We are a toy brand and want a small remote-controlled soccer robot for children, sold singly and in pairs so that two can play against each other.
A contract maker will build it under our name, and it should look like a friendly spaceman.

1. Volume: 100,000 a year.
2. Price: this is a cheap toy. Where safety and play don't decide, cost does.
3. Size: at most 135 mm tall, on feet that cover at most 90 by 90 mm. At most 150 g without ball and controller.
4. Play: it drives forward and back at 0.25 m/s or more on a smooth floor, turns on the spot, and kicks the ball we supply (41 mm, 5 g).
5. Arms: a child poses them, and they stay as set.
6. Controller: ours already exists. It sends 38 kHz infrared, and the robot must obey it from in front and from behind. It weighs 22 g and stows on the robot's back by two round lugs, 2.9 to 3 mm thick and 20 mm apart.
7. Power: a rechargeable 3.7 V supply, charged by a micro USB B plug with a grip of up to 10.6 by 8.5 mm. One charge gives 0.6 hours at a mean draw of 1.6 W.
8. Extras: lit eyes, speech and music, and two keys on the front.
9. Abuse: a pull of 70 N on head, hand or foot; a thumb's push of 40 N on face, hand or key; a twist of 0.45 N m on an arm joint. Children also push the robot along the floor switched off, with up to 14 N.
10. Safety: ASTM F963, with the battery out of reach without a tool. Use is indoors, on dry and dusty floors.
11. The maker is a general toy factory with its own toolroom, moulding, decorating, welding and packing lines. It buys in circuit assembly, metal parts, springs, rubber, textiles, motors and batteries.

# The design

**What the play and the abuse ask for**

With the stowed controller the robot may weigh about 157 g, or 1.54 N, so driving takes little force. The hard loads come from the child: 70 N on any limb is over forty times the robot's weight. A push of 14 N along the floor puts 7 N on each side's drive.

**Kicking without a kicking leg**

A swinging leg needs a third motor and gear train, and it lifts one side's wheel off the floor just when the robot must aim. I let the robot back off and rush at the ball instead. At 0.3 m/s, 135 g against 5 g sends the ball off at 0.3 × 135/140 = 0.29 m/s even with no bounce.

So each shoe gets one driven wheel, 64 mm apart, and a free heel wheel 44 mm behind. Motors in the torso would need shafts through the ankles and would raise the weight. A pad under each toe, 1 mm off the floor, catches the robot after it has pitched forward by about 4 degrees.

To turn on the spot, the heels must slide sideways. With half the weight on them and friction of 0.25, that takes 0.25 × 0.77 N × 44 mm = 8.5 N mm. The heel wheels are hard, crowned acetal for this reason.

**A gear train that fits inside a shoe**

The motor is a flat N20 can, 10 by 12 by 15 mm, turning at 12,000 rpm under 0.2 mN m. An 18 mm tyre at 0.3 m/s needs a reduction of about 38. Two stages would each need 6.1:1, so 49 teeth on an 8-tooth pinion; at module 0.4 that wheel is 19.6 mm across, larger than the tyre. Three spur stages of 8:26, 8:26 and 8:28 give 37:1 with no wheel over 11.6 mm. A worm would be shorter, but it locks when a child pushes the robot along.

The wheel turns at 12,000/37 = 325 rpm, or 0.31 m/s. With 68 % efficiency it gets 0.2 × 37 × 0.68 = 5.0 mN m, or 0.56 N at the tread. In a spin the tyres' grip is the limit: with the other half of the weight on them and friction of 0.6, they give 0.6 × 0.77 N × 32 mm = 15 N mm against the 8.5 needed.

Each motor bridge limits its current to 0.15 V/0.68 Ω = 0.22 A. That still allows 12.7 mN m, or 1.4 N at the tread, so the tyre slips before the motor stalls.

The child's 7 N at 9 mm radius is 63 mN m, which puts 63/5.6 = 11 N on a tooth of the last stage. That stage is 4 mm wide: 11/(4 × 0.4 × 0.25) is about 28 MPa in PA6, with 0.25 as the tooth's form factor. Moist PA6 yields near 45 MPa, so I accept this without a clutch; repeated pushes are to be tested. The two middle gears run on 1.5 mm steel pins in a closed acetal case, and the 2 mm axle runs directly in greased acetal bores.

**Splitting the body so that joints need no parts of their own**

Torso and helmet part into front and back at the middle plane. Neck, ankles and shoulder pegs all cross that plane, so closing the shells traps them. The windows for keys and eyes open straight along the mould's pull. The shoes part along their length instead: the posts that hold the gearcase and the heel wheel's pin point sideways, and an upper-and-sole split would need slides for them.

The neck is a hollow post with flanges over the helmet's floor. A pull of 70 N puts 35 N on each flange, 1.6 mm from the middle of the post's 1.5 mm wall, which is 9 mm deep: 35 × 1.6/(9 × 1.5²/6) = 17 MPa, and about 20 MPa with the direct pull. The ankle comes to about 16 MPa. That is for a pull along the post: at the toe, 70 N prises the shoe over the leg's back edge, with up to 70 × 52/23 = 158 N on the front flange, or 73 MPa. ABS yields near 40 MPa, and walls of 1.8 mm suit it.

**Arms that stay where they are put**

Each arm has four pivots: shoulder swing, arm hinge, elbow and wrist. Click detents would allow only fixed poses. Plain plastic friction depends on hundredths of a millimetre that moulding doesn't hold. A rubber O-ring of 1.2 mm cord in each pivot is squeezed by 0.25 to 0.3 mm, which swallows those tolerances.

A 7 g arm with its weight 24 mm out needs 0.007 × 9.81 × 24 = 1.6 mN m. I expect 15 to 20 mN m from the rings at shoulder and elbow, to be tested. Moulded stops limit arm hinge and elbow. At the elbow, 0.45 N m acts on a lug 5.5 mm out, so 82 N, or about 11 MPa at its root.

**Power, keys and signals in a 46 mm torso**

The charge must hold 1.6 × 0.6 = 0.96 Wh. A round 14500 cell is 50 mm long; even at the full 135 mm height, a torso in proportion has only 48 mm inside. Laid across, its 14 mm thickness doesn't fit between the upper and lower screw bosses. A flat pouch cell of 0.3 Ah gives 1.11 Wh and is 6 mm thick. It sits on foam tape behind the main board.

The main board stands behind the keys. A 40 N push on the upper key, 6.5 mm above the board's two screws, tips the board onto ribs 13.3 mm below them. The screws then carry 40 + 40 × 6.5/13.3 = 60 N, 30 N each, on about 5 mm of thread.

The board in the helmet carries the eye lamps and two infrared receivers. One looks through the smoked visor, the other through a light pipe in the helmet's back. On the robot's back, three ribs in each controller socket narrow from 3.1 to 2.7 mm, so any lug in the range wedges. The charging recess is 12 by 9.4 mm.

**Wires that survive assembly**

Two wires run from each motor through the hollow ankle, and five through the neck. Charger and speaker connect by pin headers that mate as the back goes on, so no wire ties the back to the chest. Each plug's lead reaches only its own side, and only the two motors share a plug type.

**What 100,000 a year means for the pieces**

Steel moulds pay for every plastic piece that isn't bought. Most faces get 1 degree of draft, core pins 0.8, and places where steel meets steel 3. Deep bosses have a clear hole ahead of the pilot, which gives the mould's pin a stout root. The axle is cold-headed with its collar and knurled. Motors, cell, speaker, O-rings, gear pins, screws, connectors and ball are bought.

**Building it face down, opening it again**

Drives, shoes and arms are built first. The helmet's front lies face down and everything drops in from above: visor, eye board, ears, chest, shoes, arms, cell. Forks on the chest grip the arms until the back is on. The torso takes four screws, then the helmet's back two. For service the helmet's back comes off first, because it traps the neck.

**Check against the brief**

- Height: met, 120 mm. Feet: met, about 78 by 77 mm.
- Mass: estimated at 135 g, to be weighed.
- Speed: met by calculation, 0.31 m/s. Turning and kicking: to be tested.
- Arms staying put: to be tested, also after long use, since rubber relaxes.
- Controller: the sockets suit the lugs; reception from both sides is to be tested. Play in pairs: open until the buyer says whether two controllers send different codes.
- Run time: not shown. The cell's rated 1.11 Wh against 0.96 leaves little for ageing and the 0.43 A drain; measure it, and fit a larger cell if it falls short. Supply and charging plug: met.
- Lights, sound and two keys: met.
- Pull or push across an outstretched arm: missed, by the last two sums of this point. Pull at a toe: missed; the ankle's post and flanges must be thickened. Sideways pull at the head's top: missed; 70 × 47/24 = 137 N on one neck flange gives over 70 MPa, so the neck's post and flanges must be thickened too. Other pulls, pushes, twists and the 14 N push: to be tested. The other stresses worked out above leave margin, but the shoulder pegs are split along their length. If the halves slip on each other, 70 N square to the split, 7.9 mm from the peg's groove, gives 70 × 7.9/16.4 = 34 MPa, close to ABS's yield. A pull across an outstretched arm at its stop has a longer lever and loads the peg harder: with the hand 46 mm from the groove, even an unsplit peg would see 70 × 46/33.7 = 96 MPa. A thumb's push of 40 N on the hand, the same way, gives 40 × 46/33.7 = 55 MPa, also past yield. Before release the whole arm, with its peg, pivots and stops, must be made strong enough for both, which takes room in the chest and may shift the shoulder. The model still has the weaker arm, with its peg, pivots and stops unchanged.
- Battery behind screws: met. ASTM F963: to be tested. By its 44.4 mm gauge the 41 mm ball is a small ball: barred under age 3, with a warning above. The buyer must confirm the age.
- Volume: the processes suit it, but cavities and assembly times are to be worked out. Cost: not costed; quotes are needed.

I accept that without encoders, timed turns and dances drift with floor and charge. Two weak spots stay open. The axle bores have no seals, so dust and hair can get in; a dust run must show whether they need them. A 40 N push on a key goes through its small switch; the supplier must confirm that load, or the chest needs a stop.

design.py (build123d, millimetres) builds the pieces and their assembly, and ends with product, the parts list, where each made piece names the folder of its shop programs. Its other words: bodies: what moves as one, the first standing still; joins: how the copies of a body hold; joints: a tree, each at 0 in the pose drawn; stops: copies that meet at the end of a range; couples: gears, screws, belts and cables; followers: pushed along until they touch; rolls: how it runs on the floor; cables: drawn only; order: each copy with the way it comes from, and how far; show: about six seconds of the product at work; along: threaded on before the wire is fixed; beside: lies by the product; yearly: how many are made in a year; spec: the ratings, loads, sizes and flows of such a product; drives: what moves each axis; tools: tool points with their payload. Part 1 of 3:

FILE: design.py
"""Remote-controlled toy soccer robot: a wheel drive in each shoe, arms that are set by hand, and its ball."""
import math
from bisect import bisect_left
from functools import cache
from itertools import accumulate

from build123d import *

# ---------------------------------------------------------------- sizes
# The robot looks toward -y; its left side is +x. Handed pieces are drawn for the left side.
DRAFT, PIN_DRAFT, SHUT_OFF = 1, 0.8, 3  # degrees; the last where the mould's halves shut on each other
WALL = 1.8  # helmet, torso and shoes
ARM_WALL, ARM_END_WALL = 1.3, 1.7  # the second at the shoulder, where the peg pulls
PLAY = 0.1
TIGHT, RUNNING = 0.04, 0.2  # on the diameter: press fits and pivots
RING_CORD, RING_ROOM = 1.2, 0.9  # each pivot of the arms is held by an O-ring of 70 Shore A; the screw of arm hinge or elbow squeezes it 25 %
RING_GROOVE, RING_GLAND = 1.7, 0.95  # at shoulder and wrist it lies, greased, in a groove of the peg, and the shells close on it by 21 %
LIP_H, LIP_WALL, LIP_PLAY = 0.9, 0.9, 0.1  # lap joint along the seams

# Thread-forming screws 2 x 7 and 2 x 12 and their bosses; a long boss takes the long screw, in a hole that steps down to the pilot
SCREW_D, SCREW_L, LONG_SCREW_L, SCREW_HEAD_D, SCREW_HEAD_H = 2, 7, 12, 3.8, 1.66
PILOT_D, PILOT_L, LEAD_IN, CLEAR_D, BOSS_D = 1.7, 6.5, 0.2, 2.2, 4
PILOT_STEP, WEB_T = LONG_SCREW_L - SCREW_L, 2.4
WELL_D, WELL_TUBE_D, WELL_FLOOR = 4.2, 6.4, 1.3

# Sculpted bodies: centre; radii (-x, +x, -y, +y, -z, +z); how full the section is (-y, +y);
# how full the outline is below and above the centre, seen across x, at -y and at +y; lean of the middle line.
HEAD = ((0, 0, 0), (23, 27, 23.5, 23.5, 25, 25), (2.55, 2.1), (2.35, 2.35), (2.55, 2.55), (2.35, 2.35), 0)
TRUNK = ((0, 0, 50), (25, 25, 22.5, 21, 24, 24), (2.6, 2.8), (2.7, 5.5), (2.7, 2.3), (2.7, 2.5), 0)
LEG = ((18, 0, 30), (8, 13.3, 16, 17, 9, 24), (3.3, 2.6), (2.2, 1.7), (2.4, 2.5), (2.4, 2.3), 0)
SHOE = ((22, 3, 10.5), (18, 15.5, 38, 39, 10.2, 17.5), (2.8, 3.2), (2.4, 2.9), (3.6, 2.45), (3.1, 3.7), 0.13)
BLOCK = ((-1.5, 0, 0), (11, 11, 9, 8.4, 10.6, 10.6), (1.9, 2.6), (3.4, 3.4), (3.2, 3.2), (3.2, 3.2), 0)
FOREARM = ((0, 0, -10), (8.6, 8.6, 9.2, 9.8, 12.8, 15), (2.4, 2.4), (2.3, 2.2), (2.2, 2.3), (2.4, 2.5), 0)
HAND = ((-1, -4, -4), (7.5, 6.2, 2.4, 10.2, 10.5, 10), (3, 4.5), (3, 3), (3, 3), (3, 3), 0)
EAR_TO_EAR = Plane((0, 0, 0), (0, 0, 1), (-1, 0, 0))

# Helmet, about its centre
HEAD_Z, CHIN = 93, -20
CHIN_WALL = 2.2  # the helmet's floor, which the neck's flanges pull on
VISOR = [(4.8, -13.2, 0.6), (6.2, -14, 0.6), (18.2, -13.4, 5), (19, 10.1, 3.5), (9, 10, 1.2), (6.8, 7, 1.4)]  # half outline: x, z, corner radius
VISOR_SINK, VISOR_GAP, VISOR_RIM, VISOR_TABS_W, VISOR_POSTS = 0.2, 0.1, 1.2, 22, [(-11.5, -1), (11.5, -1)]
EAR_Z, EAR_D, EAR_FACE, EAR_BOSS_D = 0.7, 18.4, 27.6, 11.4
EAR_FLANGE_D, EAR_SEAT, EAR_FLANGE_T = 20.4, 21, 1.1
BACK_PANEL, BACK_PANEL_PROUD = [(20.5, -9, 4), (20.5, 16, 4)], 0.8  # half outline
HELMET_SCREWS = [(0, 0, 19.8), (0, -2, -15.6)]
EYE_BOARD_Y, EYE_BOARD_W, EYE_BOARD_Z = -12, 27, (-10, 16.5)
EYE_BOARD_SCREWS = [(-7.5, 13.7), (7.5, 13.7)]
PROP_W, PROP_T, PROP_GAP = 4, 1, 0.2  # crossed ribs of the helmet's rear that back the eye board
EYE_X, EYE_Z = 7.5, 3  # lamps behind the visor
FRONT_RECEIVER_Z, REAR_RECEIVER_Z, RECEIVER_H = 0, 7, 5  # lenses of the infrared receivers, one on each side of the eye board
PIPE_D, PIPE_FLANGE_D, PIPE_FLANGE_T, PIPE_SEAT_Y, PIPE_END_Y = 3.8, 5.8, 1.2, 18, 23.4  # the rear window is a light pipe, which takes in the whole half space behind
BOARD_T, MAIN_BOARD_T, BOARD_R = 1, 1.6, 2

# Torso, about the floor under its middle
HIP_Z, NECK_D = 27, 27.6
TOP_Z = HEAD_Z + CHIN
NECK_W, NECK_T, NECK_FLANGE, FLANGE_T = 18, 9, 1.6, 2  # keyed post inside the helmet
COLLAR_Z, COLLAR_W, COLLAR_H, COLLAR_DEPTH = 77, 41, 22, 0.75
SHIELD = [(4.9, 47.2, 1), (6.8, 54.2, 4), (5.2, 59, 5), (1.8, 61.8, 3)]  # half outline
SHIELD_Z, POWER_Z, POWER_W, POWER_H, BUTTON_PROUD, BUTTON_RIM = 54, 41.2, 8.2, 5.2, 1, 0.7
KEY_PLAY = 0.2  # between a button's stem and its switch, so that no tolerance holds the switch down
CHEST_EYE, CHEST_EYE_D, CHEST_PUPIL_D, CHEST_EYE_RIM = (9.9, 61.4), 6.6, 4.2, 0.6
DIMPLES = [(17.8, 50.2), (16.6, 48.3), (18.7, 48.2), (17.6, 46.3), (16.6, 44.3), (18.7, 44.3), (17.6, 42.3)]
DIMPLE_D, DIMPLE_DEPTH, CREASE_X, CREASE_TOP = 1.4, 0.3, 21.2, 41
TORSO_SCREWS = [(s * x, 0, z) for x, z in ((19.3, 53.5), (23.5, 36.5)) for s in (-1, 1)]
GUIDE_L = 6  # the lower screws' tubes slide over their bosses, and lead the back on before its pin headers enter
MAIN_BOARD_Y, MAIN_BOARD_W, MAIN_BOARD_Z = -7, 32, (33, 66)
MAIN_BOARD_FACE = MAIN_BOARD_Y - MAIN_BOARD_T
MAIN_BOARD_RESTS, REST_W, REST_T = [(s * x, z) for x, z in ((8, 34.2), (14, 65)) for s in (-1, 1)], 2.4, 1  # ribs that keep it from tipping on its screws under a key
MAIN_BOARD_SCREWS = [(-13, 47.5), (13, 47.5)]
CHARGE_BOARD_Y, CHARGE_BOARD_W, CHARGE_BOARD_Z = 7.5, 30.4, (31.3, 60.3)
CHARGE_BOARD_GAP, CHARGE_BOARD_BASE, CHARGE_BOARD_RESTS = 21.2, 44, [(-13.3, 59), (13.3, 59)]  # a U, whose arms carry the pin headers past the speaker
CHARGE_BOARD_SCREWS = [(-10, 34.8), (10, 34.8)]
USB_Z, USB_W, USB_H, USB_FACE, PLUG_W, PLUG_H = 35.3, 8.6, 3.6, 16.6, 12, 9.4  # micro USB B socket, and room for the largest grip of its plug, 10.6 x 8.5
CHARGE_LAMP = (0, 42.4)
SPEAKER_Z, SPEAKER_SEAT, GRILLE_PITCH, GRILLE_D = 56.5, 14.6, 3, 1.7
REMOTE_SOCKETS, REMOTE_SOCKET_D, REMOTE_SOCKET_FLOOR = [(-10, 45.5), (10, 45.5)], 3, 15.5  # for the lugs of the stowed remote
REMOTE_GRIP = (2.7, 3.1)  # between three ribs, at a socket's floor and at its mouth: a lug of 2.9 to 3 wedges fast
CELL_Z, TAPE_T, TAPE_W, TAPE_L, TAPE_R, CELL_RIB_W = 49, 1, 16, 22, 2, 19.4

# Arm. The shoulder block is drawn about the arm hinge: x along the swing axis, y along the hinge.
SHOULDER, SHOULDER_TILT, BLOCK_BACK = (30, 0, 66.8), 15, -6.5
PEG_D, PEG_L, PEG_FLANGE_D, PEG_FLANGE_T, PEG_BORE = 7, 3, 11, 1.3, 4.4  # the first in the ring's groove
HORN_H, HORN_SPAN = 2.5, 12  # the chest's half of the peg's bore runs on as a fork, which grips the ring until the back is on
DOWEL_X, DOWEL_D, DOWEL_L = -7, 2.2, 2.2  # in the peg's root; it clocks the block's halves
ARM_W, ARM_INNER, ARM_OUTER, ARM_END, BARREL_R, LOBE_R = 9.5, -4.3, 3.7, -10, 4.5, 6.6
CHEEK_MARK_D = 7
CHEEK_RIB_T, CHEEK_RIB_SINK = 1, 0.4  # crossed ribs that brace the pivot's boss
HINGE_D, PIVOT_D, PIVOT_SINK = 4.6, 4, 0.6  # pivots of arm hinge and elbow; a pivot's tip sits in the other half
ELBOW, KNUCKLE_R, KNUCKLE_T, ELBOW_R, ELBOW_W = (-1.2, 0, -15.3), 4.3, 6, 4.6, 13.2
HINGE_SCREW, ELBOW_SCREW_X = (0, ARM_W / 2 + PIVOT_SINK, 0), KNUCKLE_T / 2 + PIVOT_SINK
LUG_W, LUG_L = 3, 6.1  # on the knuckle; it stops the elbow at both ends
SADDLE = [(0, -3.2), (-4.7, -3.2), (-5.6, -6), (0, -6)]  # under the forearm's ears, the lug's front stop
CUFF, FOREARM_SCREW_Z, WRIST_Z = [(12, 2.2), (4.3, 2.2), (4.4, -2, 3), (0.5, -4.6, 4), (-12, -6.6)], -9.7, -19
WRIST_D, WRIST_L, WRIST_FLANGE_D = 5, 2.5, 8.4  # the first in the ring's groove
PALM = [(-5.3, 1), (-5.7, -3.3, 0.8), (-1.6, -3.3, 2), (1, -6.8, 3.5), (-1.4, -10.8, 0.8), (0.4, -12.8, 1), (3.9, -8, 4), (3.5, 1)]
THUMB, THUMB_Y, THUMB_D = [(-3.4, -2.4), (-6.2, -4.9), (-5.5, -8.2)], HAND[0][1], 3.9
FINGER_PITCH, FINGER_ROOT, FINGER_TIP, FINGER_JOINT, FINGER_JOINT_D = 3, -5.5, -10.4, (3.75, -8.2), 1
HINGE_RANGE, ELBOW_RANGE = (10, 100), (-15, 75)
POSE = {1: (117, 33, 29), -1: (-74, 28, 61)}

# Shoe, about the floor under the torso's middle
SOLE_Z, SHOE_DRAFT = 1.6, 2
TOE_PAD, TOE_PAD_W, TOE_PAD_DRAFT = [(-24, 1), (-32, 1, 2), (-34.9, 5.6), (-24, 5.6)], 13, 9  # it catches the robot when the kick pitches it forward
HEEL_X, HEEL_Y, HEEL_D, HEEL_W = 24.6, 27, 12, 3.6
HEEL_PIN_D, HEEL_PIN_ENTRY, HEEL_HUB_D, HEEL_HUB_W, HEEL_ROOM = 3, 2, 5.4, 4.4, 4.8  # the heel wheel runs free
ANKLE_X, ANKLE_W, ANKLE_L, ANKLE_FLANGE = 22.4, 9, 10, 2  # keyed post inside the leg
SHOE_SCREWS = [(-22.5, 20.4), (29, 15)]  # y, z
TOE_CAP = [(-16.8, 27.5), (-22, 22.4), (-27.6, 16.5), (-30.3, 10.6), (-32, 8.6), (-37, 8)]
INSTEP = [(-6, 15.5), (-7.5, 13), (-10.7, 9.5), (-16.2, 6.8), (-22.5, 5.6), (-28, 5.2)]  # a line on the inner side
TOE_MARKS, GROOVE_W, GROOVE_DEPTH = (15.5, 11), 0.6, 0.3

# Wheel drive, about the axle at the gearcase's floor: x toward the motor, z outward
TYRE_D, TYRE_W, RIM_D, TYRE_STRETCH, TREADS = 18, 5, 14, 0.025, 24  # as moulded; on its rim the tyre is 0.3 larger
GEARBOX, GEARBOX_TILT = (18.3, -17.3, TYRE_D / 2), 12
MODULE, PINION_TEETH, WHEEL_TEETH, OUTPUT_TEETH, SHIFT, BACKLASH = 0.4, 8, 26, 28, 0.5, 0.12
SECOND_X = MODULE * (PINION_TEETH + OUTPUT_TEETH) / 2
FIRST_X = SECOND_X + MODULE * (PINION_TEETH + WHEEL_TEETH) / 2
MOTOR_X = FIRST_X + MODULE * (PINION_TEETH + WHEEL_TEETH) / 2
RATIO = (WHEEL_TEETH / PINION_TEETH) ** 2 * OUTPUT_TEETH / PINION_TEETH
FACE_W, OUTPUT_W, PINION_W, ROOT_FILLET = 1.5, 4, 1.9, 0.16
OUTPUT_Z, SECOND_Z, FIRST_Z, GEAR_GAP = 0.7, 0.5, 5, 0.8  # the last between wheels that overlap: twice their end plays
SECOND_WHEEL_Z = OUTPUT_Z + OUTPUT_W + GEAR_GAP
FIRST_WHEEL_Z = SECOND_WHEEL_Z + FACE_W + GEAR_GAP
PINION_Z, CASE_DEPTH = FIRST_WHEEL_Z + FACE_W - PINION_W, FIRST_WHEEL_Z + FACE_W + 2 * PLAY
GATE_X, GATE_DIMPLE_D, GATE_DIMPLE = 3, 1.8, 0.3  # sinks the gate's mark in a compound gear's face
CASE_WALL, CASE_R, MOTOR_SEAT_Z, HUB_D, HUB_Z = 1.25, 7.4, -5, 4.4, -3.8
CASE_SCREWS, CASE_LUG_Z = (-9.6, 29.4), 3
WHEEL_Z, WHEEL_BORE_L = CASE_DEPTH + 1.6, 4
AXLE_D, AXLE_END_D, AXLE_COLLAR_D, AXLE_CHAMFER = 2, 1.8, 3, 0.3
GEAR_PIN_D, GEAR_PIN_L, GEAR_PIN_TIGHT = 1.5, 12, 0.015
GEAR_PIN_Z = CASE_DEPTH + 0.65 - GEAR_PIN_L
MOTOR_W, MOTOR_T, MOTOR_L, MOTOR_Z, MOTOR_SHAFT_D, MOTOR_SHAFT_L, MOTOR_TAG_X = 12, 10, 15, FIRST_Z - 0.3, 1, 4.6, 3.7  # N20 can
MOTOR_TIGHT, PINION_TIGHT = 0.08, 0.012
MOTOR_RPM, MOTOR_RATED, MOTOR_STALL, TRAIN_EFFICIENCY = 12000, 0.2e-3, 0.8e-3, 0.68
STALL_AMPS, SENSE_OHMS, SENSE_VOLTS = 0.35, 0.68, 0.15  # each bridge chops at 0.22 A: a jammed motor takes 0.5 W

# Ball
BALL_D, BALL_SEAM_W, BALL_SEAM_DEPTH, BALL_AT = 41, 0.5, 0.2, (87, 1)

# Bought units
SWITCH_W, SWITCH_H, SWITCH_BODY_H, SWITCH_BUTTON_D, SWITCH_SPAN, SWITCH_PY, SWITCH_TRAVEL = 6, 5, 3.5, 3.5, 9, 4.5, 0.25
SPEAKER_D = 20  # outside diameter
SPEAKER_H = 4  # depth over all
SPEAKER_RIM = 1.6  # width of the gasket on the rim
SPEAKER_RIM_H = 0.5  # gasket thickness
SPEAKER_TRAY = 2  # basket depth, rim to floor
SPEAKER_FLOOR = 14.6  # diameter of the basket's floor
SPEAKER_CUP = 10  # magnet cup diameter
SPEAKER_VENT = 1.6  # vents in the floor
CELL_T, CELL_W, CELL_L, CELL_BOARD_L = 6, 20, 31.5, 4.5
PICOBLADE = (1.25, 3, 3.2, 0.45, 4.2, 5.7, 0.5)  # Molex 53047 and 51021: pitch, length past the pins, width, offset, height, height plugged, hole
JST_PH = (2, 3.9, 4.5, 0.55, 6, 8, 0.75)  # B2B-PH-K-S and PHR-2
HEADER_PITCH, HEADER_PIN, HEADER_POST, HEADER_SOCKET_H, HEADER_HOLE = 2.54, 0.64, 8.1, 8.5, 1

# Wiring. Sockets on the back of the main board: side, height, ways, kind. Only the two motors share a plug, and each lead reaches only its own side
SOCKETS = {"left motor": (1, 38.5, 2, PICOBLADE), "right motor": (-1, 38.5, 2, PICOBLADE), "cell": (1, 61.9, 2, JST_PH), "eyes": (-1, 61.1, 5, PICOBLADE)}
HEADERS = {"charger": (1, 54, 3), "speaker": (-1, 53.4, 2)}  # between main board and charge board; they mate as the back goes on
SOCKET_X, WIRE_D, WIRE_PITCH = 12.4, 0.7, 2
EYE_LEAD_Z, SPEAKER_LEAD = -7.5, (-12.9, 47.3)

X, Y, Z = Vector(1, 0, 0), Vector(0, 1, 0), Vector(0, 0, 1)
BASE = (Align.CENTER, Align.CENTER, Align.MIN)
CUT, COMMON = Mode.SUBTRACT, Mode.INTERSECT


# ---------------------------------------------------------------- forms
@cache
def pebble(form, inset=0.0, at=Plane.XY):
    """A sculpted body, lofted through evenly spaced sections; inset gives the same body so far under its skin."""
    centre, radii, plan, side_fall, front_fall, back_fall, lean = form
    left, right, front, back, down, up = (r - inset for r in radii)

    def level(t):
        return t * (up if t > 0 else down), *((1 - abs(t) ** n[t > 0]) ** (1 / n[t > 0]) for n in (side_fall, front_fall, back_fall))

    fine = [v for k in range(1, 1000) if min((v := level(math.sin(math.pi / 2 * math.sin(math.pi * (k / 1000 - 0.5)))))[1:]) > 0.22]
    reach = (1, (left + right) * 0.35, front / 2, back / 2)
    run = [0, *accumulate(math.hypot(*(r * (q - p) for r, p, q in zip(reach, a, b))) for a, b in zip(fine, fine[1:]))]
    sections = []
    for k in range(25):
        z, wide, fore, aft = fine[min(bisect_left(run, run[-1] * k / 24), len(fine) - 1)]
        points = []
        for j in range(3, 31):
            c, s = math.cos(j * math.tau / 28), math.sin(j * math.tau / 28)
            r = (abs(c) ** plan[s > 0] + abs(s) ** plan[s > 0]) ** (-1 / plan[s > 0])
            y = r * s * (back * aft if s > 0 else front * fore)
            points.append(at.from_local_coords(Vector(centre) + (r * c * (right if c > 0 else left) * wide - lean * y, y, z)))
        sections.append(Wire([Edge.make_spline(points, periodic=True, parameters=list(range(29)))]))
    return Solid.make_loft(sections)


def outline(corners, grow=0.0):
    """A polygon of (x, y) or (x, y, corner radius), its sides moved outward by grow."""
    points = [Vector(*c[:2]) for c in corners]
    sides = [(b - a).normalized() for a, b in zip(points, points[1:] + points[:1])]
    hand = math.copysign(1, sum(a.cross(b).Z for a, b in zip(points, points[1:] + points[:1])))
    moved = [p + (a + b).cross(Z) * (hand * grow / (1 + a.dot(b))) for p, a, b in zip(points, sides[-1:] + sides, sides)]
    with BuildSketch() as sketch:
        Polygon(*moved[::int(hand)], align=None)
        for corner, point, a, b in zip(corners, moved, sides[-1:] + sides, sides):
            if corner[2:] and corner[2] and (radius := corner[2] + grow * math.copysign(1, hand * a.cross(b).Z)) > 0.1:
                fillet(sketch.vertices().sort_by_distance(point)[0], radius)
    return sketch.sketch


def both_sides(half):
    return half + [(-x, *rest) for x, *rest in half[::-1]]


def row(count, pitch):
    return [(k - (count - 1) / 2) * pitch for k in range(count)]


def oblong(x0, x1, y0, y1, radius=0):
    return [(x0, y0, radius), (x1, y0, radius), (x1, y1, radius), (x0, y1, radius)]


def prism(plane, sketch, length, taper=0, both=False):
    """A sketch drawn out from a plane; with a positive taper it narrows on the way, with a negative one it widens."""
    with BuildPart() as body:
        with BuildSketch():
            add(sketch)
        extrude(amount=abs(length), both=both and not taper)
        if taper:
            draft(body.faces().filter_by(Plane.XY, reverse=True), Plane.XY, taper)
        if length < 0 or both and taper:
            mirror(about=Plane.XY, mode=Mode.ADD if both else Mode.REPLACE)
    return plane.location * body.part


def slab(plane, corners, depth=40, taper=DRAFT, grow=0.0):
    """An outline on a parting plane, drawn out to both sides with draft."""
    return prism(plane, outline(corners, grow), depth, taper, both=True)


def rod(start, way, d, length, taper=0.0):
    """A round boss or pin of diameter d at its start, which widens by its draft."""
    plane = Plane(Vector(start), z_dir=way)
    if not taper:
        return Solid.make_cylinder(d / 2, length, plane)
    return Solid.make_cone(d / 2, d / 2 + length * math.tan(math.radians(taper)), length, plane)


def turned(corners, at=Plane.XY):
    """A profile of (radius, height) revolved about the plane's normal."""
    with BuildPart() as body:
        with BuildSketch(Plane.XZ):
            add(outline(corners))
        revolve(axis=Axis.Z)
    return at.location * body.part


def capsule(a, b, d):
    r, way = d / 2, Vector(b) - Vector(a)
    return turned([(0, -r), (r, -r, r * 0.9), (r, way.length + r, r * 0.9), (0, way.length + r)], Plane(Vector(a), z_dir=way))


def beyond(plane, past=0.0):
    """All that lies further than past along the plane's normal."""
    return Solid.make_box(400, 400, 200, Plane(plane.from_local_coords((-200, -200, past)), plane.x_dir, plane.z_dir))


def flipped(part):
    with BuildPart() as other_hand:
        add(part.mirror(Plane.YZ))
    return other_hand.part


def lapped(body, seam, lip):
    """The half of a hollow body behind the seam plane, with the lip of the lap joint or its rebate."""
    with BuildPart() as half:
        add(body(0))
        if lip:
            add(beyond(seam, LIP_H), mode=CUT)
            add(beyond(seam) - body(LIP_WALL + LIP_PLAY), mode=CUT)
        else:
            add(beyond(seam), mode=CUT)
            add(beyond(seam, -LIP_H - PLAY) & body(LIP_WALL), mode=CUT)
        add(body(WALL), mode=CUT)
    return half.part


def screw_boss(joint, way, length=30):
    """way points from the thread to the head."""
    return rod(joint, -way, BOSS_D, length, PIN_DRAFT)


def web(joint, way, toward):
    """It ties a boss to the wall beside it, and leaves no thin steel between the two."""
    return prism(Plane(Vector(joint), toward, -way), outline(oblong(0, BOSS_D, -WEB_T / 2, WEB_T / 2)), 14, -PIN_DRAFT)


def pilot(joint, way, depth=PILOT_L, step=0):
    """step: the length of a clear hole ahead of the pilot, which gives the mould's pin a stout root."""
    r, clear = PILOT_D / 2, CLEAR_D / 2
    mouth = [(clear, 0.5), (clear, 0), (clear - 0.05, -step)] if step else [(r + LEAD_IN, 0.5), (r + LEAD_IN, 0)]
    return turned([(0, 0.5), *mouth, (r, -step - LEAD_IN), (r - depth * math.tan(math.radians(PIN_DRAFT)), -step - depth), (0, -step - depth)], Plane(Vector(joint), z_dir=way))


def lead_in(mouth, way, d, size=0.3):
    """The chamfer at the mouth of a bore that runs along way."""
    return rod(mouth, way, d + 2 * size, size + 0.05, -45)


def rest(x, y, z, way):
    """A rib from the shell, on whose end a board lies."""
    return prism(Plane((x, y, z), X, way), outline(oblong(-REST_W / 2, REST_W / 2, -REST_T / 2, REST_T / 2)), 16, -0.6)


def ring_peg(d, length, flange_d, flange_t, root):
    """A peg that turns in a wall of that length, from z = 0 up: a land, the groove of diameter d for its ring, and a flange with a cone for the ring to slide over."""
    land, flange, neck = d / 2 + RING_GLAND - RUNNING / 2, flange_d / 2, length + PLAY
    return [(0, -root), (land, -root), (land, neck - RING_GROOVE), (d / 2, neck - RING_GROOVE + 0.03), (d / 2, neck), (flange - 0.25, neck + 0.04), (flange, neck + 0.25),
            (flange, neck + flange_t - 0.5), (flange - 1.2, neck + flange_t), (0, neck + flange_t + 0.1)]


def well_tube(joint, way, length=30):
    return rod(joint, way, WELL_TUBE_D, length, PIN_DRAFT)


def well(joint, way, length=30):
    return rod(Vector(joint) + way * WELL_FLOOR, way, WELL_D, length, PIN_DRAFT) + rod(Vector(joint) - way, way, CLEAR_D, 3)


def front_window(sketch):
    return prism(Plane.XZ.offset(8), sketch, 20)


# ---------------------------------------------------------------- helmet
FRONT_SEAM, REAR_SEAM = Plane((0, 0, 0), X, Y), Plane((0, 0, 0), X, -Y)  # their normals point out of the half


@cache
def helmet_body(inset):
    return pebble(HEAD, inset, EAR_TO_EAR) & slab(Plane.XZ, oblong(-40, 40, CHIN + inset * CHIN_WALL / WALL, 40))


def visor_shape(grow):
    return outline(both_sides(VISOR), grow)


def ear_plane(side):
    return Plane((0, 0, EAR_Z), Z, X * side)


def ear_groove(side):
    bore, groove, far = EAR_D / 2 + PLAY, EAR_FLANGE_D / 2 + 0.5, EAR_SEAT + EAR_FLANGE_T + PLAY
    return turned([(0, 18), (bore - 1.2, 18), (bore - 1.2, EAR_SEAT - 0.05), (groove, EAR_SEAT), (groove, far), (bore, far + 0.05), (bore, 30), (0, 30)], ear_plane(side))


def neck_hole():
    return slab(Plane.XZ, oblong(-NECK_W / 2 - PLAY, NECK_W / 2 + PLAY, CHIN - 2, CHIN + CHIN_WALL + 0.5), NECK_T / 2 + PLAY, SHUT_OFF)


def helmet_half(seam, lip):
    pad = EAR_FLANGE_D / 2 + 1.5
    with BuildPart() as half:
        add(lapped(helmet_body, seam, lip))
        for side in (-1, 1):  # a pad with a groove that traps the ear's flange
            add(slab(Plane.XZ, oblong(side * (EAR_SEAT - 1.3), side * 30, EAR_Z - pad, EAR_Z + pad), taper=-DRAFT) & helmet_body(LIP_WALL - 0.2))
            add(slab(Plane.XZ, oblong(side * 18, side * 30, EAR_Z - pad - 0.5, EAR_Z + pad + 0.5)) & beyond(seam), mode=CUT)
            add(ear_groove(side), mode=CUT)
        add(neck_hole(), mode=CUT)
    return half.part


def make_helmet_front():
    with BuildPart() as helmet:
        add(helmet_half(FRONT_SEAM, lip=True))
        add(web((0, -NECK_T / 2 - 3 * PLAY, HELMET_SCREWS[1][2]), Y, -Z) & helmet_body(WALL - 0.4))
        for joint in HELMET_SCREWS:
            add(screw_boss(joint, Y) & helmet_body(WALL - 0.4))
            add(pilot(joint, Y, step=PILOT_STEP), mode=CUT)
        for x, z in EYE_BOARD_SCREWS:
            add(screw_boss((x, EYE_BOARD_Y - BOARD_T, z), Y) & helmet_body(WALL - 0.4))
            add(pilot((x, EYE_BOARD_Y - BOARD_T, z), Y), mode=CUT)
        add(front_window(visor_shape(0)), mode=CUT)
    return helmet.part


def make_helmet_rear():
    with BuildPart() as helmet:
        add(helmet_half(REAR_SEAM, lip=False))
        add((prism(Plane.XZ.offset(-5), outline(both_sides(BACK_PANEL)), -22, PIN_DRAFT) & pebble(HEAD, -BACK_PANEL_PROUD, EAR_TO_EAR)) - pebble(HEAD, 0.6, EAR_TO_EAR))
        add(rod((0, PIPE_SEAT_Y, REAR_RECEIVER_Z), Y, PIPE_D + 2.2, 8, DRAFT) & helmet_body(WALL - 0.4))  # the rear window's seat
        add([rod((0, PIPE_SEAT_Y, REAR_RECEIVER_Z), Y, PIPE_D - TIGHT, 8), lead_in((0, PIPE_SEAT_Y, REAR_RECEIVER_Z), Y, PIPE_D - TIGHT)], mode=CUT)
        for joint in HELMET_SCREWS:
            add(well_tube(joint, Y) & helmet_body(WALL - 0.4))
            add(well(joint, Y), mode=CUT)
        for x, z in VISOR_POSTS:  # a push on the visor goes through its posts and the eye board into these
            for w, h in ((PROP_W, PROP_T), (PROP_T, PROP_W)):
                add(prism(Plane((x, EYE_BOARD_Y + PROP_GAP, z), X, Y), outline(oblong(-w / 2, w / 2, -h / 2, h / 2)), 40, -0.6) & helmet_body(WALL - 0.4))
    return helmet.part


def visor_prism(grow):
    return prism(Plane.XZ.offset(11), visor_shape(grow), 14, PIN_DRAFT)


def make_visor():
    with BuildPart() as tabs:  # behind the helmet's wall
        add(visor_prism(VISOR_RIM))
        add(visor_prism(-1.4), mode=CUT)
        add(slab(Plane.XZ.offset(11), oblong(-VISOR_TABS_W / 2, VISOR_TABS_W / 2, -20, 20)), mode=COMMON)
        add(pebble(HEAD, WALL + 0.03, EAR_TO_EAR), mode=COMMON)
        add(pebble(HEAD, WALL + 1.3, EAR_TO_EAR), mode=CUT)
        add(slab(Plane.XZ.offset(11), oblong(-BOSS_D / 2 - 0.7, BOSS_D / 2 + 0.7, -20, 0), taper=-DRAFT), mode=CUT)
    with BuildPart() as visor:
        add(visor_prism(-VISOR_GAP) & pebble(HEAD, VISOR_SINK, EAR_TO_EAR))
        add(pebble(HEAD, WALL + 0.2, EAR_TO_EAR), mode=CUT)
        add(tabs.part)
        for x, z in VISOR_POSTS:  # the eye board bears on these
            add(rod((x, EYE_BOARD_Y - BOARD_T, z), -Y, 1.8, 14, DRAFT) & pebble(HEAD, 1, EAR_TO_EAR))
    return visor.part


def make_infrared_window():
    """From its flange's seat outward along z; the inner end stands just off the rear receiver, so that it can't come out either way."""
    r, flange, inner, outer = PIPE_D / 2, PIPE_FLANGE_D / 2, EYE_BOARD_Y + RECEIVER_H + 0.5 - PIPE_SEAT_Y, PIPE_END_Y - PIPE_SEAT_Y
    with BuildPart() as window:
        add(turned([(0, inner), (r - 0.3, inner), (r, -PIPE_FLANGE_T), (flange, -PIPE_FLANGE_T), (flange, 0), (r, 0), (r, 3), (r - 0.05, outer - 0.3), (r - 0.35, outer), (0, outer)]))
    return window.part


def make_ear():
    r, boss, face = EAR_D / 2, EAR_BOSS_D / 2, EAR_FACE - EAR_SEAT
    with BuildPart() as ear:
        add(turned([(r - 1.2, 0), (EAR_FLANGE_D / 2, 0), (EAR_FLANGE_D / 2, EAR_FLANGE_T), (r, EAR_FLANGE_T), (r - 0.1, face - 2.4, 1.6), (boss + 1.2, face - 1, 1.2),
                    (boss + 0.2, face - 0.9), (boss - 0.2, face, 0.4), (boss - 1.1, face), (boss - 1.4, face - 0.3), (0, face - 0.1),
                    (0, face - 1.5), (boss - 1, face - 1.7), (boss + 0.8, face - 2.3), (r - 1.3, face - 3.2)]))
    return ear.part


# ---------------------------------------------------------------- torso
def shoulder_place(side):
    return Location((side * SHOULDER[0], *SHOULDER[1:])) * Rot(0, -side * SHOULDER_TILT, 0)


@cache
def torso_body(inset):
    seat = BLOCK_BACK - 0.02 - inset * (PEG_L - 0.02) / WALL
    slope = math.tan(math.radians(SHOULDER_TILT))
    seat_x = [SHOULDER[0] + seat * math.hypot(1, slope) - slope * (z - SHOULDER[2]) for z in (55 - 4 * inset, TOP_Z - inset)]
    bounds = [(36, HIP_Z + inset), (36, 50), (seat_x[0] + 0.5, 53), (seat_x[0] - slope * 4 * inset, 55), (seat_x[1], TOP_Z - inset)]
    with BuildPart() as body:
        add(pebble(TRUNK, inset))
        add(pebble(LEG, inset))
        add(pebble(LEG, inset).mirror(Plane.YZ))
        add(slab(Plane.XZ, both_sides(bounds), 30), mode=COMMON)
    return body.part


def shield_shape(grow):
    return outline(both_sides(SHIELD), grow)


def power_shape(grow):
    with BuildSketch() as sketch:
        with Locations((0, POWER_Z)):
            SlotOverall(POWER_W + 2 * grow, POWER_H + 2 * grow)
    return sketch.sketch


def chest_eye_shape(grow):
    with BuildSketch() as sketch:
        with Locations(CHEST_EYE):
            Circle(CHEST_EYE_D / 2 + grow)
    return sketch.sketch


def neck_post():
    under = TOP_Z + CHIN_WALL + PLAY
    half = [(NECK_W / 2, TOP_Z - 1), (NECK_W / 2, under), (NECK_W / 2 + NECK_FLANGE, under), (NECK_W / 2 + NECK_FLANGE, under + FLANGE_T), (3.9, under + FLANGE_T), (3.3, under + 0.2), (1.4, under - 1.5)]
    return slab(Plane.XZ, both_sides(half), NECK_T / 2, SHUT_OFF)


def neck_ring(inset):
    return rod((0, 0, 64), Z, NECK_D - 2 * inset, 12) & slab(Plane.XZ, oblong(-20, 20, 60, TOP_Z - inset), 20)


def peg_seat(side):
    """On the swing axis at the chest's face, looking inward; its x runs along the robot's y."""
    return Plane(shoulder_place(side) * Plane((side * BLOCK_BACK, 0, 0), Y, -X * side).location)


def peg_bore(side):
    return rod(peg_seat(side).from_local_coords((0, 0, -1)), peg_seat(side).z_dir, PEG_D + 2 * RING_GLAND, PEG_L + 2)


def fork_gap(side):
    """From the bore backward, with a flared mouth that leads the ring in."""
    r = PEG_D / 2 + RING_GLAND
    half = [(0, r + 0.01), (HORN_H - 1.3, r + 0.04), (HORN_H + 0.2, r + 0.6)]
    return prism(peg_seat(side).offset(-1), outline(half + [(y, -u) for y, u in half[::-1]]), PEG_L + 2)


def fork(side):
    plane = peg_seat(side)
    return prism(Plane(plane.from_local_coords((-0.5, 0, PEG_L / 2)), plane.z_dir, Y), outline(oblong(0.1 - PEG_L / 2, PEG_L / 2 - 0.15, -HORN_SPAN / 2, HORN_SPAN / 2)), HORN_H + 0.5, DRAFT)


def fork_room(side):
    half = [(-1, HORN_SPAN / 2 + 2 * PLAY), (HORN_H + PLAY, HORN_SPAN / 2 + PLAY)]
    return prism(peg_seat(side).offset(-1), outline(half + [(y, -u) for y, u in half[::-1]]), PEG_L + 1.6)


def neck_way():
    return slab(Plane.XZ, oblong(1.5 - NECK_W / 2, NECK_W / 2 - 1.5, TOP_Z - 4, TOP_Z + 6), NECK_T / 2 - 1.5)


def ankle_hole(side):
    return slab(Plane.XZ, oblong(side * (ANKLE_X - ANKLE_W / 2 - PLAY), side * (ANKLE_X + ANKLE_W / 2 + PLAY), HIP_Z - 2, HIP_Z + WALL + 0.5), ANKLE_L / 2 + PLAY, SHUT_OFF)


def torso_half(seam, lip):
    with BuildPart() as half:
        add(lapped(torso_body, seam, lip))
        add(neck_ring(0) - pebble(TRUNK, WALL - 0.4) - beyond(seam))
        add(neck_ring(WALL), mode=CUT)
        add(neck_post() - beyond(seam))
        add(neck_way(), mode=CUT)  # for the wires
        for side in (-1, 1):
            if lip:
                add(fork(side))
            add(peg_bore(side), mode=CUT)
            add(fork_gap(side) if lip else fork_room(side), mode=CUT)
            add(ankle_hole(side), mode=CUT)
    return half.part


def make_torso_front():
    with BuildSketch() as collar:
        with Locations((0, COLLAR_Z)):
            Ellipse(COLLAR_W / 2, COLLAR_H / 2)
    with BuildPart() as torso:
        add(torso_half(FRONT_SEAM, lip=True))
        add(prism(Plane.XZ, collar.sketch, 30) - pebble(TRUNK, COLLAR_DEPTH) - rod((0, 0, 60), Z, NECK_D + 0.2, 20), mode=CUT)
        for joint in TORSO_SCREWS:
            add(screw_boss(joint, Y) & torso_body(WALL - 0.4))
            add(pilot(joint, Y, step=PILOT_STEP), mode=CUT)
        for x, z in MAIN_BOARD_SCREWS:
            add(screw_boss((x, MAIN_BOARD_FACE, z), Y) & torso_body(WALL - 0.4))
            add(pilot((x, MAIN_BOARD_FACE, z), Y, PILOT_L + WELL_FLOOR - MAIN_BOARD_T - 0.2, PILOT_STEP), mode=CUT)
        for x, z in MAIN_BOARD_RESTS:
            add(rest(x, MAIN_BOARD_FACE - PLAY / 2, z, -Y) & torso_body(WALL - 0.4))
        add(front_window(shield_shape(0)), mode=CUT)
        add(front_window(power_shape(0)), mode=CUT)
        eye = front_window(chest_eye_shape(0))
        dimples = Part() + [rod((x, -12, z), -Y, DIMPLE_D, 12) for x, z in DIMPLES] - pebble(TRUNK, DIMPLE_DEPTH)
        crease = front_window(outline([(CREASE_X - 0.5, HIP_Z - 1), (CREASE_X + 0.5, HIP_Z - 1), (CREASE_X + 1.1, CREASE_TOP), (CREASE_X + 0.5, CREASE_TOP)]))
        crease = crease - pebble(LEG, 0.4) - pebble(TRUNK, -0.1)
        for feature in (eye, dimples, crease):
            add(feature, mode=CUT)
            add(feature.mirror(Plane.YZ), mode=CUT)
    return torso.part


def grille_holes():
    return [(GRILLE_PITCH * (i + j / 2), SPEAKER_Z + GRILLE_PITCH * j * math.sqrt(3) / 2) for i in range(-2, 3) for j in range(-2, 3) if abs(i + j) < 3]


def plug_recess(grow=0.0):
    return prism(Plane((0, USB_FACE - grow, USB_Z), X, Y), outline(oblong(-PLUG_W / 2, PLUG_W / 2, -PLUG_H / 2, PLUG_H / 2, 1.5), grow), 8, -DRAFT)


def remote_socket(x, z):
    floor, (narrow, wide) = Vector(x, REMOTE_SOCKET_FLOOR, z), REMOTE_GRIP
    reach, depth = REMOTE_SOCKET_D / 2 + 0.4, 5
    lean = math.degrees(math.atan((wide - narrow) / 2 / depth))
    ribs = [rod(floor + X.rotate(Axis.Y, turn) * reach - Y * 0.1, Y, 2 * reach - narrow, 7, -lean) for turn in (30, 150, 270)]
    return rod(floor, Y, REMOTE_SOCKET_D + RUNNING, 6.5, PIN_DRAFT) - ribs


def make_torso_rear():
    cell_back, rib_z = MAIN_BOARD_Y + TAPE_T + CELL_T * 1.1, REMOTE_SOCKETS[0][1]
    with BuildPart() as inside:
        for joint in TORSO_SCREWS[:2]:
            add(well_tube(joint, Y))
        for joint in TORSO_SCREWS[2:]:
            mouth = Vector(joint) - Y * GUIDE_L
            add(rod(mouth, Y, WELL_TUBE_D + 0.3, 30, PIN_DRAFT))
            add([rod(joint, -Y, BOSS_D + RUNNING, GUIDE_L, PIN_DRAFT), lead_in(mouth, Y, BOSS_D + 0.35, 0.5)], mode=CUT)
        for x, z in CHARGE_BOARD_RESTS:
            add(rest(x, CHARGE_BOARD_Y + BOARD_T + PLAY / 2, z, Y))
        for x, z in CHARGE_BOARD_SCREWS:
            add(screw_boss((x, CHARGE_BOARD_Y + BOARD_T, z), -Y))
        for x, z in REMOTE_SOCKETS:
            add(rod((x, REMOTE_SOCKET_FLOOR - 1.1, z), Y, REMOTE_SOCKET_D + 2.3, 10, PIN_DRAFT))
        add(plug_recess(1.2))
        add(turned([(SPEAKER_D / 2 - SPEAKER_RIM, 0), (SPEAKER_D / 2 + PLAY, 0), (SPEAKER_D / 2 + PLAY + 0.05, -2), (SPEAKER_D / 2 + 1.1, -2),
                    (SPEAKER_D / 2 + 1.3, 9), (SPEAKER_D / 2 - SPEAKER_RIM - 0.15, 9)], Plane((0, SPEAKER_SEAT, SPEAKER_Z), X, Y)))
        add(prism(Plane((0, cell_back, rib_z), X, Y), outline(oblong(-CELL_RIB_W / 2, CELL_RIB_W / 2, -0.5, 0.5, 0.3)), 23, -PIN_DRAFT))  # cell rib
        add(torso_body(WALL - 0.4), mode=COMMON)
    with BuildPart() as torso:
        add(torso_half(REAR_SEAM, lip=False))
        add(inside.part)
        add([well(joint, Y) for joint in TORSO_SCREWS], mode=CUT)
        add([pilot((x, CHARGE_BOARD_Y + BOARD_T, z), -Y) for x, z in CHARGE_BOARD_SCREWS], mode=CUT)
        add([remote_socket(x, z) for x, z in REMOTE_SOCKETS], mode=CUT)
        add([rod((x, SPEAKER_SEAT, z), Y, GRILLE_D, 10) for x, z in [*grille_holes(), CHARGE_LAMP]], mode=CUT)
        add(plug_recess(), mode=CUT)
        add(prism(Plane((0, USB_FACE, USB_Z), X, Y), outline(oblong(-USB_W / 2, USB_W / 2, -USB_H / 2, USB_H / 2, 0.8)), 2, both=True), mode=CUT)
    return torso.part


def inlay(shape, proud, gap, rim):
    """A lens or button that fills a window in the chest, with a flange that lies behind the wall."""
    with BuildPart() as piece:
        add(front_window(shape(-gap)) & pebble(TRUNK, -proud))
        add(front_window(shape(rim)) & pebble(TRUNK, WALL + 0.03))
        add(pebble(TRUNK, WALL + 1.2), mode=CUT)
    return piece.part


def button(shape, z):
    with BuildPart() as cap:
        add(inlay(shape, BUTTON_PROUD, 0.2, BUTTON_RIM))
        add(rod((0, MAIN_BOARD_FACE - SWITCH_H - KEY_PLAY, z), -Y, 2.2, 12, DRAFT) & pebble(TRUNK, 0.2))  # stem
    return cap.part


def make_shield_button():
    with BuildPart() as cap:
        add(button(shield_shape, SHIELD_Z))
        add((front_window(shield_shape(-1.4)) & pebble(TRUNK, 0.6)) - rod((0, -10, SHIELD_Z), -Y, 2.6, 14, DRAFT), mode=CUT)
    return cap.part


def make_power_button():
    with BuildPart() as cap:
        add(button(power_shape, POWER_Z))
        for side in (-1, 1):  # cored beside the stem
            add(rod((side * 2.15, -15, POWER_Z), -Y, 1.5, 9, -DRAFT) & pebble(TRUNK, 0.4), mode=CUT)
    return cap.part


def make_chest_eye_left():
    with BuildPart() as eye:
        add(inlay(chest_eye_shape, 0.1, PLAY, CHEST_EYE_RIM))
        add(front_window(chest_eye_shape((CHEST_PUPIL_D - CHEST_EYE_D) / 2)) - pebble(TRUNK, 1.5), mode=CUT)
        add(rod((CHEST_EYE[0], MAIN_BOARD_FACE - PLAY, CHEST_EYE[1]), -Y, 1.8, 14, DRAFT) & pebble(TRUNK, 2.2))  # the main board shuts it in
    return eye.part


def make_chest_eye_right():
    return flipped(make_chest_eye_left())


def board_outline(width, heights):
    return oblong(-width / 2, width / 2, 0, heights[1] - heights[0], BOARD_R)


def charge_board_outline():
    low, high = CHARGE_BOARD_Z
    return both_sides([(CHARGE_BOARD_W / 2, 0, BOARD_R), (CHARGE_BOARD_W / 2, high - low, 1), (CHARGE_BOARD_GAP / 2, high - low, 1), (CHARGE_BOARD_GAP / 2, CHARGE_BOARD_BASE - low, 0.8)])


def board(corners, low, screws, pins=(), thickness=BOARD_T):
    """A bare board, about the point of its underside that lies on the robot's middle plane at its lower edge."""
    with BuildPart() as plate:
        with BuildSketch():
            add(outline(corners))
            for x, z, d in [*((x, z, CLEAR_D) for x, z in screws), *pins]:
                with Locations((x, z - low)):
                    Circle(d / 2, mode=CUT)
        extrude(amount=thickness)
    return plate.part


def header_holes():
    return [(side * SOCKET_X, z + step, HEADER_HOLE) for side, z, ways in HEADERS.values() for step in row(ways, HEADER_PITCH)]


def make_main_board():
    pins = [(side * SOCKET_X, z + step, kind[-1]) for side, z, ways, kind in SOCKETS.values() for step in row(ways, kind[0])]
    return board(board_outline(MAIN_BOARD_W, MAIN_BOARD_Z), MAIN_BOARD_Z[0], MAIN_BOARD_SCREWS, pins + header_holes(), MAIN_BOARD_T)


def make_charge_board():
    return board(charge_board_outline(), CHARGE_BOARD_Z[0], CHARGE_BOARD_SCREWS, [(-x, z, d) for x, z, d in header_holes()])


def make_eye_board():
    return board(board_outline(EYE_BOARD_W, EYE_BOARD_Z), EYE_BOARD_Z[0], EYE_BOARD_SCREWS)


def make_foam_tape():
    with BuildPart() as tape:
        with BuildSketch():
            RectangleRounded(TAPE_L, TAPE_W, TAPE_R)
        extrude(amount=TAPE_T)
    return tape.part


# ---------------------------------------------------------------- arm
@cache
def block_body(inset):
    return pebble(BLOCK, inset, Plane.XZ) & slab(Plane.XZ, oblong(BLOCK_BACK + inset * ARM_END_WALL / ARM_WALL, 15, -15, 15), 15)


def on_arm(x, z, out):
    """A point of the upper arm, in the shoulder block's x and z, with the arm out by that angle."""
    c, s = math.cos(math.radians(out)), math.sin(math.radians(out))
    return x * c - z * s, x * s + z * c


def swing_peg():
    return turned(ring_peg(PEG_D, PEG_L, PEG_FLANGE_D, PEG_FLANGE_T, 0.6), Plane((BLOCK_BACK, 0, 0), Z, -X))


def peg_hollow():
    return rod((BLOCK_BACK - PEG_L + 0.5, 0, 0), -X, PEG_BORE, 10)


def dowel(grow=0.0):
    r, end = (DOWEL_D + grow) / 2, DOWEL_L + 4 * grow
    return turned([(0, -0.5), (r, -0.5), (r - 0.03, end - 0.4), (r - 0.35, end), (0, end)], Plane((DOWEL_X, 0, 0), X, Y))


def hinge_pivot(grow=0.0):
    return rod((0, -ARM_W / 2 - 2, 0), Y, HINGE_D + 0.04 + grow, ARM_W + 2 + PIVOT_SINK, -PIN_DRAFT)


def arm_slot():
    """Its ends are the stops of the arm hinge."""
    low, high = HINGE_RANGE
    return slab(Plane.XZ, [on_arm(ARM_INNER, -14, low), (14, -14), on_arm(ARM_OUTER, -14, high), on_arm(ARM_OUTER, -3, high), on_arm(ARM_INNER, -3, low)], ARM_W / 2 + 0.15, PIN_DRAFT)


def block_half(seam, pad):
    with BuildPart() as half:
        add(block_body(0))
        add(swing_peg())
        add(beyond(seam), mode=CUT)
        add(block_body(ARM_WALL), mode=CUT)
        add(peg_hollow(), mode=CUT)
        add(arm_slot(), mode=CUT)
        add(rod(-seam.z_dir * pad, -seam.z_dir, WELL_TUBE_D, 8, DRAFT) & block_body(ARM_WALL - 0.4))
        for way in (X, Z):
            rib = outline(oblong(-12, 12, -CHEEK_RIB_T / 2, CHEEK_RIB_T / 2))
            add(prism(Plane(-seam.z_dir * (pad + CHEEK_RIB_SINK), way, -seam.z_dir), rib, 6, -DRAFT) & block_body(ARM_WALL - 0.4))
        ring = rod(-seam.z_dir * 8, -seam.z_dir, CHEEK_MARK_D + 0.5, 4) - rod(-seam.z_dir * 8, -seam.z_dir, CHEEK_MARK_D - 0.5, 4)
        add(ring - pebble(BLOCK, 0.25, Plane.XZ), mode=CUT)
    return half.part


@cache
def make_shoulder_front_left():
    with BuildPart() as half:
        add(block_half(FRONT_SEAM, ARM_W / 2 + RING_ROOM))
        add(hinge_pivot())
        chamfer(half.faces().sort_by(Axis.Y)[-1].edges(), LEAD_IN)
        add(pilot(HINGE_SCREW, Y, PILOT_L + 0.5, PILOT_STEP), mode=CUT)
        add(dowel())
    return half.part


@cache
def make_shoulder_rear_left():
    with BuildPart() as half:
        add(block_half(REAR_SEAM, ARM_W / 2))
        add(hinge_pivot(PLAY), mode=CUT)
        add(well(HINGE_SCREW, Y), mode=CUT)
        add(dowel(PLAY), mode=CUT)
    return half.part


def make_shoulder_front_right():
    return flipped(make_shoulder_front_left())


def make_shoulder_rear_right():
    return flipped(make_shoulder_rear_left())


def arm_pocket():
    return prism(Plane((ARM_OUTER - 1.6, 0, -5.8), Y, -X), outline(oblong(-3.2, 3.2, -2.4, 2.4, 0.8)), 8, -DRAFT)


@cache
def make_upper_arm_left():
    lobe_top, lobe_end = on_arm(LOBE_R, 0, 25), (ARM_OUTER, -math.sqrt(LOBE_R ** 2 - ARM_OUTER ** 2))
    with BuildSketch() as knuckle:
        add(outline(oblong(-LUG_W / 2, LUG_W / 2, -10, 0)))
        Circle(LUG_L, mode=COMMON)
        Circle(KNUCKLE_R)
        add(outline(both_sides([(3.4, 0), (3.4, 3.9, 1.5), (4.3, 5.4), (4.3, 6)])))  # the neck flares into the pocket's side walls
    with BuildPart() as arm:
        with BuildSketch(Plane.XZ):
            with BuildLine():
                Polyline(lobe_end, (ARM_OUTER, ARM_END - 1), (ARM_INNER, ARM_END - 1), (ARM_INNER, 0))
                ThreePointArc((ARM_INNER, 0), on_arm(BARREL_R - 0.1, 0, 135), on_arm(BARREL_R, 0, 80))
                Line(on_arm(BARREL_R, 0, 80), lobe_top)
                ThreePointArc(lobe_top, (LOBE_R, 0), lobe_end)
            make_face()
        extrude(amount=ARM_W, both=True)
        add(slab(Plane.YZ, oblong(-ARM_W / 2, ARM_W / 2, ARM_END, 8, 0.8), 8, PIN_DRAFT), mode=COMMON)
        add(prism(Plane((0, 0, ELBOW[2]), Y, X), knuckle.sketch, 5, PIN_DRAFT, both=True) & rod(Vector(ELBOW) - X * KNUCKLE_T / 2, X, 20, KNUCKLE_T))
        root = ELBOW[0] + KNUCKLE_T / 2
        add(prism(Plane.XZ, outline([(root - 0.2, ARM_END - 0.5), (root, ARM_END - 0.5), (root + 0.9, ARM_END), (root + 0.9, ARM_END + 0.3), (root - 0.2, ARM_END + 0.3)]), 3.5, both=True))  # root gusset
        add(rod(Vector(ELBOW) - X * 5, X, PIVOT_D + RUNNING, 10), mode=CUT)
        add(hinge_pivot(RUNNING), mode=CUT)
        add(arm_pocket(), mode=CUT)
        for z in (0.2, -2.2):  # coring slots
            add(prism(Plane((3.6, 0, z), Y, X), outline(oblong(-3.5, 3.5, -0.6, 0.6, 0.4)), 4, -DRAFT), mode=CUT)
    return arm.part


def make_upper_arm_right():
    return flipped(make_upper_arm_left())


OUTER_SEAM, INNER_SEAM = Plane((0, 0, 0), Y, -X), Plane((0, 0, 0), Y, X)


@cache
def forearm_body(inset):
    floor = WRIST_Z + inset * (WRIST_L / ARM_WALL - 1)
    return pebble(FOREARM, inset) & slab(Plane.YZ, [(-12, floor), (12, floor), *CUFF], 12, grow=-inset)


def knuckle_room():
    """The knuckle's clearance, and the sector in which its lug swings."""
    low, high = ELBOW_RANGE
    with BuildSketch() as sketch:
        Circle(LUG_L + 0.35)
        add(outline(oblong(-4, 1.5, -LUG_L - 1, 0)))
        add(outline([on_arm(-LUG_W / 2, 0, low), on_arm(-LUG_W / 2, -10, low), (10, -10), on_arm(LUG_W / 2, -10, high), on_arm(LUG_W / 2, 0, high)]), mode=COMMON)
        Circle(ELBOW_R + 0.25)
    return prism(Plane.YZ.offset(-KNUCKLE_T / 2), sketch.sketch, KNUCKLE_T + 0.15)


def elbow_seat():
    return rod((-ELBOW_SCREW_X, 0, 0), X, PIVOT_D + PLAY, 1, DRAFT)

def wrist_hole():
    """Flared at the seam, where the ring comes in."""
    r = WRIST_D / 2 + RING_GLAND
    with BuildSketch() as sketch:
        Circle(r)
        add(outline([(0, r + 0.45), (2, r - 0.75), (2, 0.75 - r), (0, -r - 0.45), (-2, 0.75 - r), (-2, r - 0.75)]))
    return prism(Plane.XY.offset(WRIST_Z - 1), sketch.sketch, WRIST_L + 1.6)


def forearm_half(seam):
    out = -seam.z_dir
    with BuildPart() as half:
        add(forearm_body(0))
        add(turned([(0, 0.5), (ELBOW_R + 0.1, 0.5), (ELBOW_R, ELBOW_W / 2, 0.8), (0, ELBOW_W / 2)], Plane((0, 0, 0), Z, out)))
        add(slab(Plane.YZ, SADDLE, ELBOW_W / 2 - 1.2))
        add(beyond(seam), mode=CUT)
        add(forearm_body(ARM_WALL) - slab(Plane.YZ, oblong(0, 12, -1, 6), 12, -DRAFT), mode=CUT)  # solid behind the lug's rear stop
        add(knuckle_room(), mode=CUT)
        add(wrist_hole(), mode=CUT)
        panel_line = prism(Plane.YZ.offset(out.X * 4.5), outline(oblong(-0.3, 0.3, WRIST_Z - 1, FOREARM_SCREW_Z + 1.5)), out.X * 6)
        add(panel_line - pebble(FOREARM, 0.25), mode=CUT)
    return half.part


@cache
def make_forearm_outer_left():
    with BuildPart() as half:
        add(forearm_half(OUTER_SEAM))
        add(rod((0, 0, 0), X, PIVOT_D + 2.5 * RING_CORD, KNUCKLE_T / 2 + RING_ROOM), mode=CUT)
        add(rod((KNUCKLE_T / 2 + 1, 0, 0), -X, PIVOT_D, KNUCKLE_T + 1 + PIVOT_SINK))  # pivot
        chamfer(half.faces().sort_by(Axis.X)[0].edges(), LEAD_IN)
        add(pilot((-ELBOW_SCREW_X, 0, 0), -X), mode=CUT)
        add(screw_boss((0, 0, FOREARM_SCREW_Z), -X, 10) & forearm_body(ARM_WALL - 0.4))
        add(pilot((0, 0, FOREARM_SCREW_Z), -X, 7), mode=CUT)
        add(rod((ELBOW_W / 2 - 0.25, 0, 0), X, 5.6, 1) - rod((ELBOW_W / 2 - 0.25, 0, 0), X, 4.6, 1), mode=CUT)  # ring
    return half.part


@cache
def make_forearm_inner_left():
    with BuildPart() as half:
        add(forearm_half(INNER_SEAM))
        add(well_tube((0, 0, FOREARM_SCREW_Z), -X, 10) & forearm_body(ARM_WALL - 0.4))
        add(well((0, 0, FOREARM_SCREW_Z), -X), mode=CUT)
        add(elbow_seat(), mode=CUT)
        add(well((-ELBOW_SCREW_X, 0, 0), -X), mode=CUT)
    return half.part


def make_forearm_outer_right():
    return flipped(make_forearm_outer_left())


def make_forearm_inner_right():
    return flipped(make_forearm_inner_left())


def finger_gaps():
    """Grooves in the back of the hand, which part the finger tips."""
    floor = [(-4, 0), (-4, FINGER_TIP), (1.2, FINGER_TIP), (3.2, -7.8, 3.4), (3, 0)]
    gaps = [prism(Plane.YZ.offset(-3), outline(oblong(k * FINGER_PITCH - 0.25, k * FINGER_PITCH + 0.25, -15, FINGER_ROOT)), 9, -DRAFT) for k in (-1, 0, 1)]
    return Part() + gaps - prism(Plane.XZ, outline(floor), 8, both=True)


@cache
def make_hand_left():
    """About the middle of the wrist's face; the palm looks toward -x."""
    with BuildPart() as hand:
        add(slab(Plane.XZ.offset(-THUMB_Y), PALM, 11))
        add(slab(Plane.XZ, oblong(-10, 10, -20, -0.02), 8), mode=COMMON)
        add(pebble(HAND), mode=COMMON)
        add(finger_gaps(), mode=CUT)
        add(rod((FINGER_JOINT[0], -8, FINGER_JOINT[1]), Y, FINGER_JOINT_D, 16), mode=CUT)
        for a, b, d in zip(THUMB, THUMB[1:], (THUMB_D, THUMB_D - 0.4)):
            add(capsule((a[0], THUMB_Y, a[1]), (b[0], THUMB_Y, b[1]), d))
        add(turned(ring_peg(WRIST_D, WRIST_L, WRIST_FLANGE_D, 1.2, 1)))  # swivel peg
    return hand.part


def make_hand_right():
    return flipped(make_hand_left())


# ---------------------------------------------------------------- shoe
def seam_x(y):
    return SHOE[0][0] - SHOE[-1] * (y - SHOE[0][1])


SHOE_MIDDLE = Plane((seam_x(0), 0, 0), (-SHOE[-1], 1, 0), (1, SHOE[-1], 0))
SHOE_INNER_SEAM, SHOE_OUTER_SEAM = SHOE_MIDDLE, SHOE_MIDDLE.reverse()


def gearbox_place(side):
    tilt = math.radians(GEARBOX_TILT)
    return Plane((side * GEARBOX[0], *GEARBOX[1:]), (0, math.cos(tilt), math.sin(tilt)), X * side).location


@cache
def shoe_body(inset):
    return pebble(SHOE, inset) & slab(SHOE_MIDDLE, oblong(-50, 50, SOLE_Z + inset, HIP_Z - inset), 25, SHOE_DRAFT)


def ankle_post():
    under, half = HIP_Z + WALL + PLAY, ANKLE_L / 2
    corners = [(half, HIP_Z - 1), (half, under), (half + ANKLE_FLANGE, under), (half + ANKLE_FLANGE, under + FLANGE_T)]
    key = slab(Plane.XZ, oblong(ANKLE_X - ANKLE_W / 2, ANKLE_X + ANKLE_W / 2, 0, 2 * HIP_Z), ANKLE_L, SHUT_OFF)
    return slab(Plane.YZ.offset(ANKLE_X), both_sides(corners), ANKLE_W) & key


def shoe_joint(y, z):
    return seam_x(y), y, z


def ankle_way():
    return slab(Plane.YZ.offset(ANKLE_X), oblong(1.8 - ANKLE_L / 2, ANKLE_L / 2 - 1.8, HIP_Z - 3, HIP_Z + 5), ANKLE_W / 2 - 1.4, SHUT_OFF)


def sole_window():
    """For the gearcase's belly and the wheel."""
    y, inner, outer = GEARBOX[1], GEARBOX[0] - CASE_WALL - 0.4, GEARBOX[0] + WHEEL_Z + TYRE_W + 0.8
    return prism(Plane.XY.offset(-1), outline([(inner, y - 6), (seam_x(y - 10) - 1.3, y - 10.1), (outer, y - 9.5), (outer, y + 9.6), (seam_x(y + 10) - 1.3, y + 10.4), (inner, y + 10.2)]), 7.5)


def heel_window(grow=0.0, end=HEEL_X + HEEL_ROOM / 2):
    half, lean = HEEL_D / 2 + 0.4 + grow, math.tan(math.radians(SHUT_OFF))
    sides = [[(x, HEEL_Y + s * (half + lean * (HEEL_X + HEEL_ROOM / 2 - x))) for x in (seam_x(HEEL_Y + s * half) - 1.3, end)[::s]] for s in (-1, 1)]
    return prism(Plane.XY.offset(-1), outline(sides[0] + sides[1]), 7.5)


def heel_post(way, width):
    """It stands on the sole, on one side of the heel wheel."""
    r, top = width / 2, (HEEL_D + HEEL_HUB_D) / 2
    profile = outline([(HEEL_Y - r, 0), (HEEL_Y + r, 0), (HEEL_Y + r, top, r - 0.2), (HEEL_Y - r, top, r - 0.2)])
    return prism(Plane.YZ.offset(HEEL_X + way * HEEL_ROOM / 2), profile, way * 24, -PIN_DRAFT) & shoe_body(WALL - 0.4)
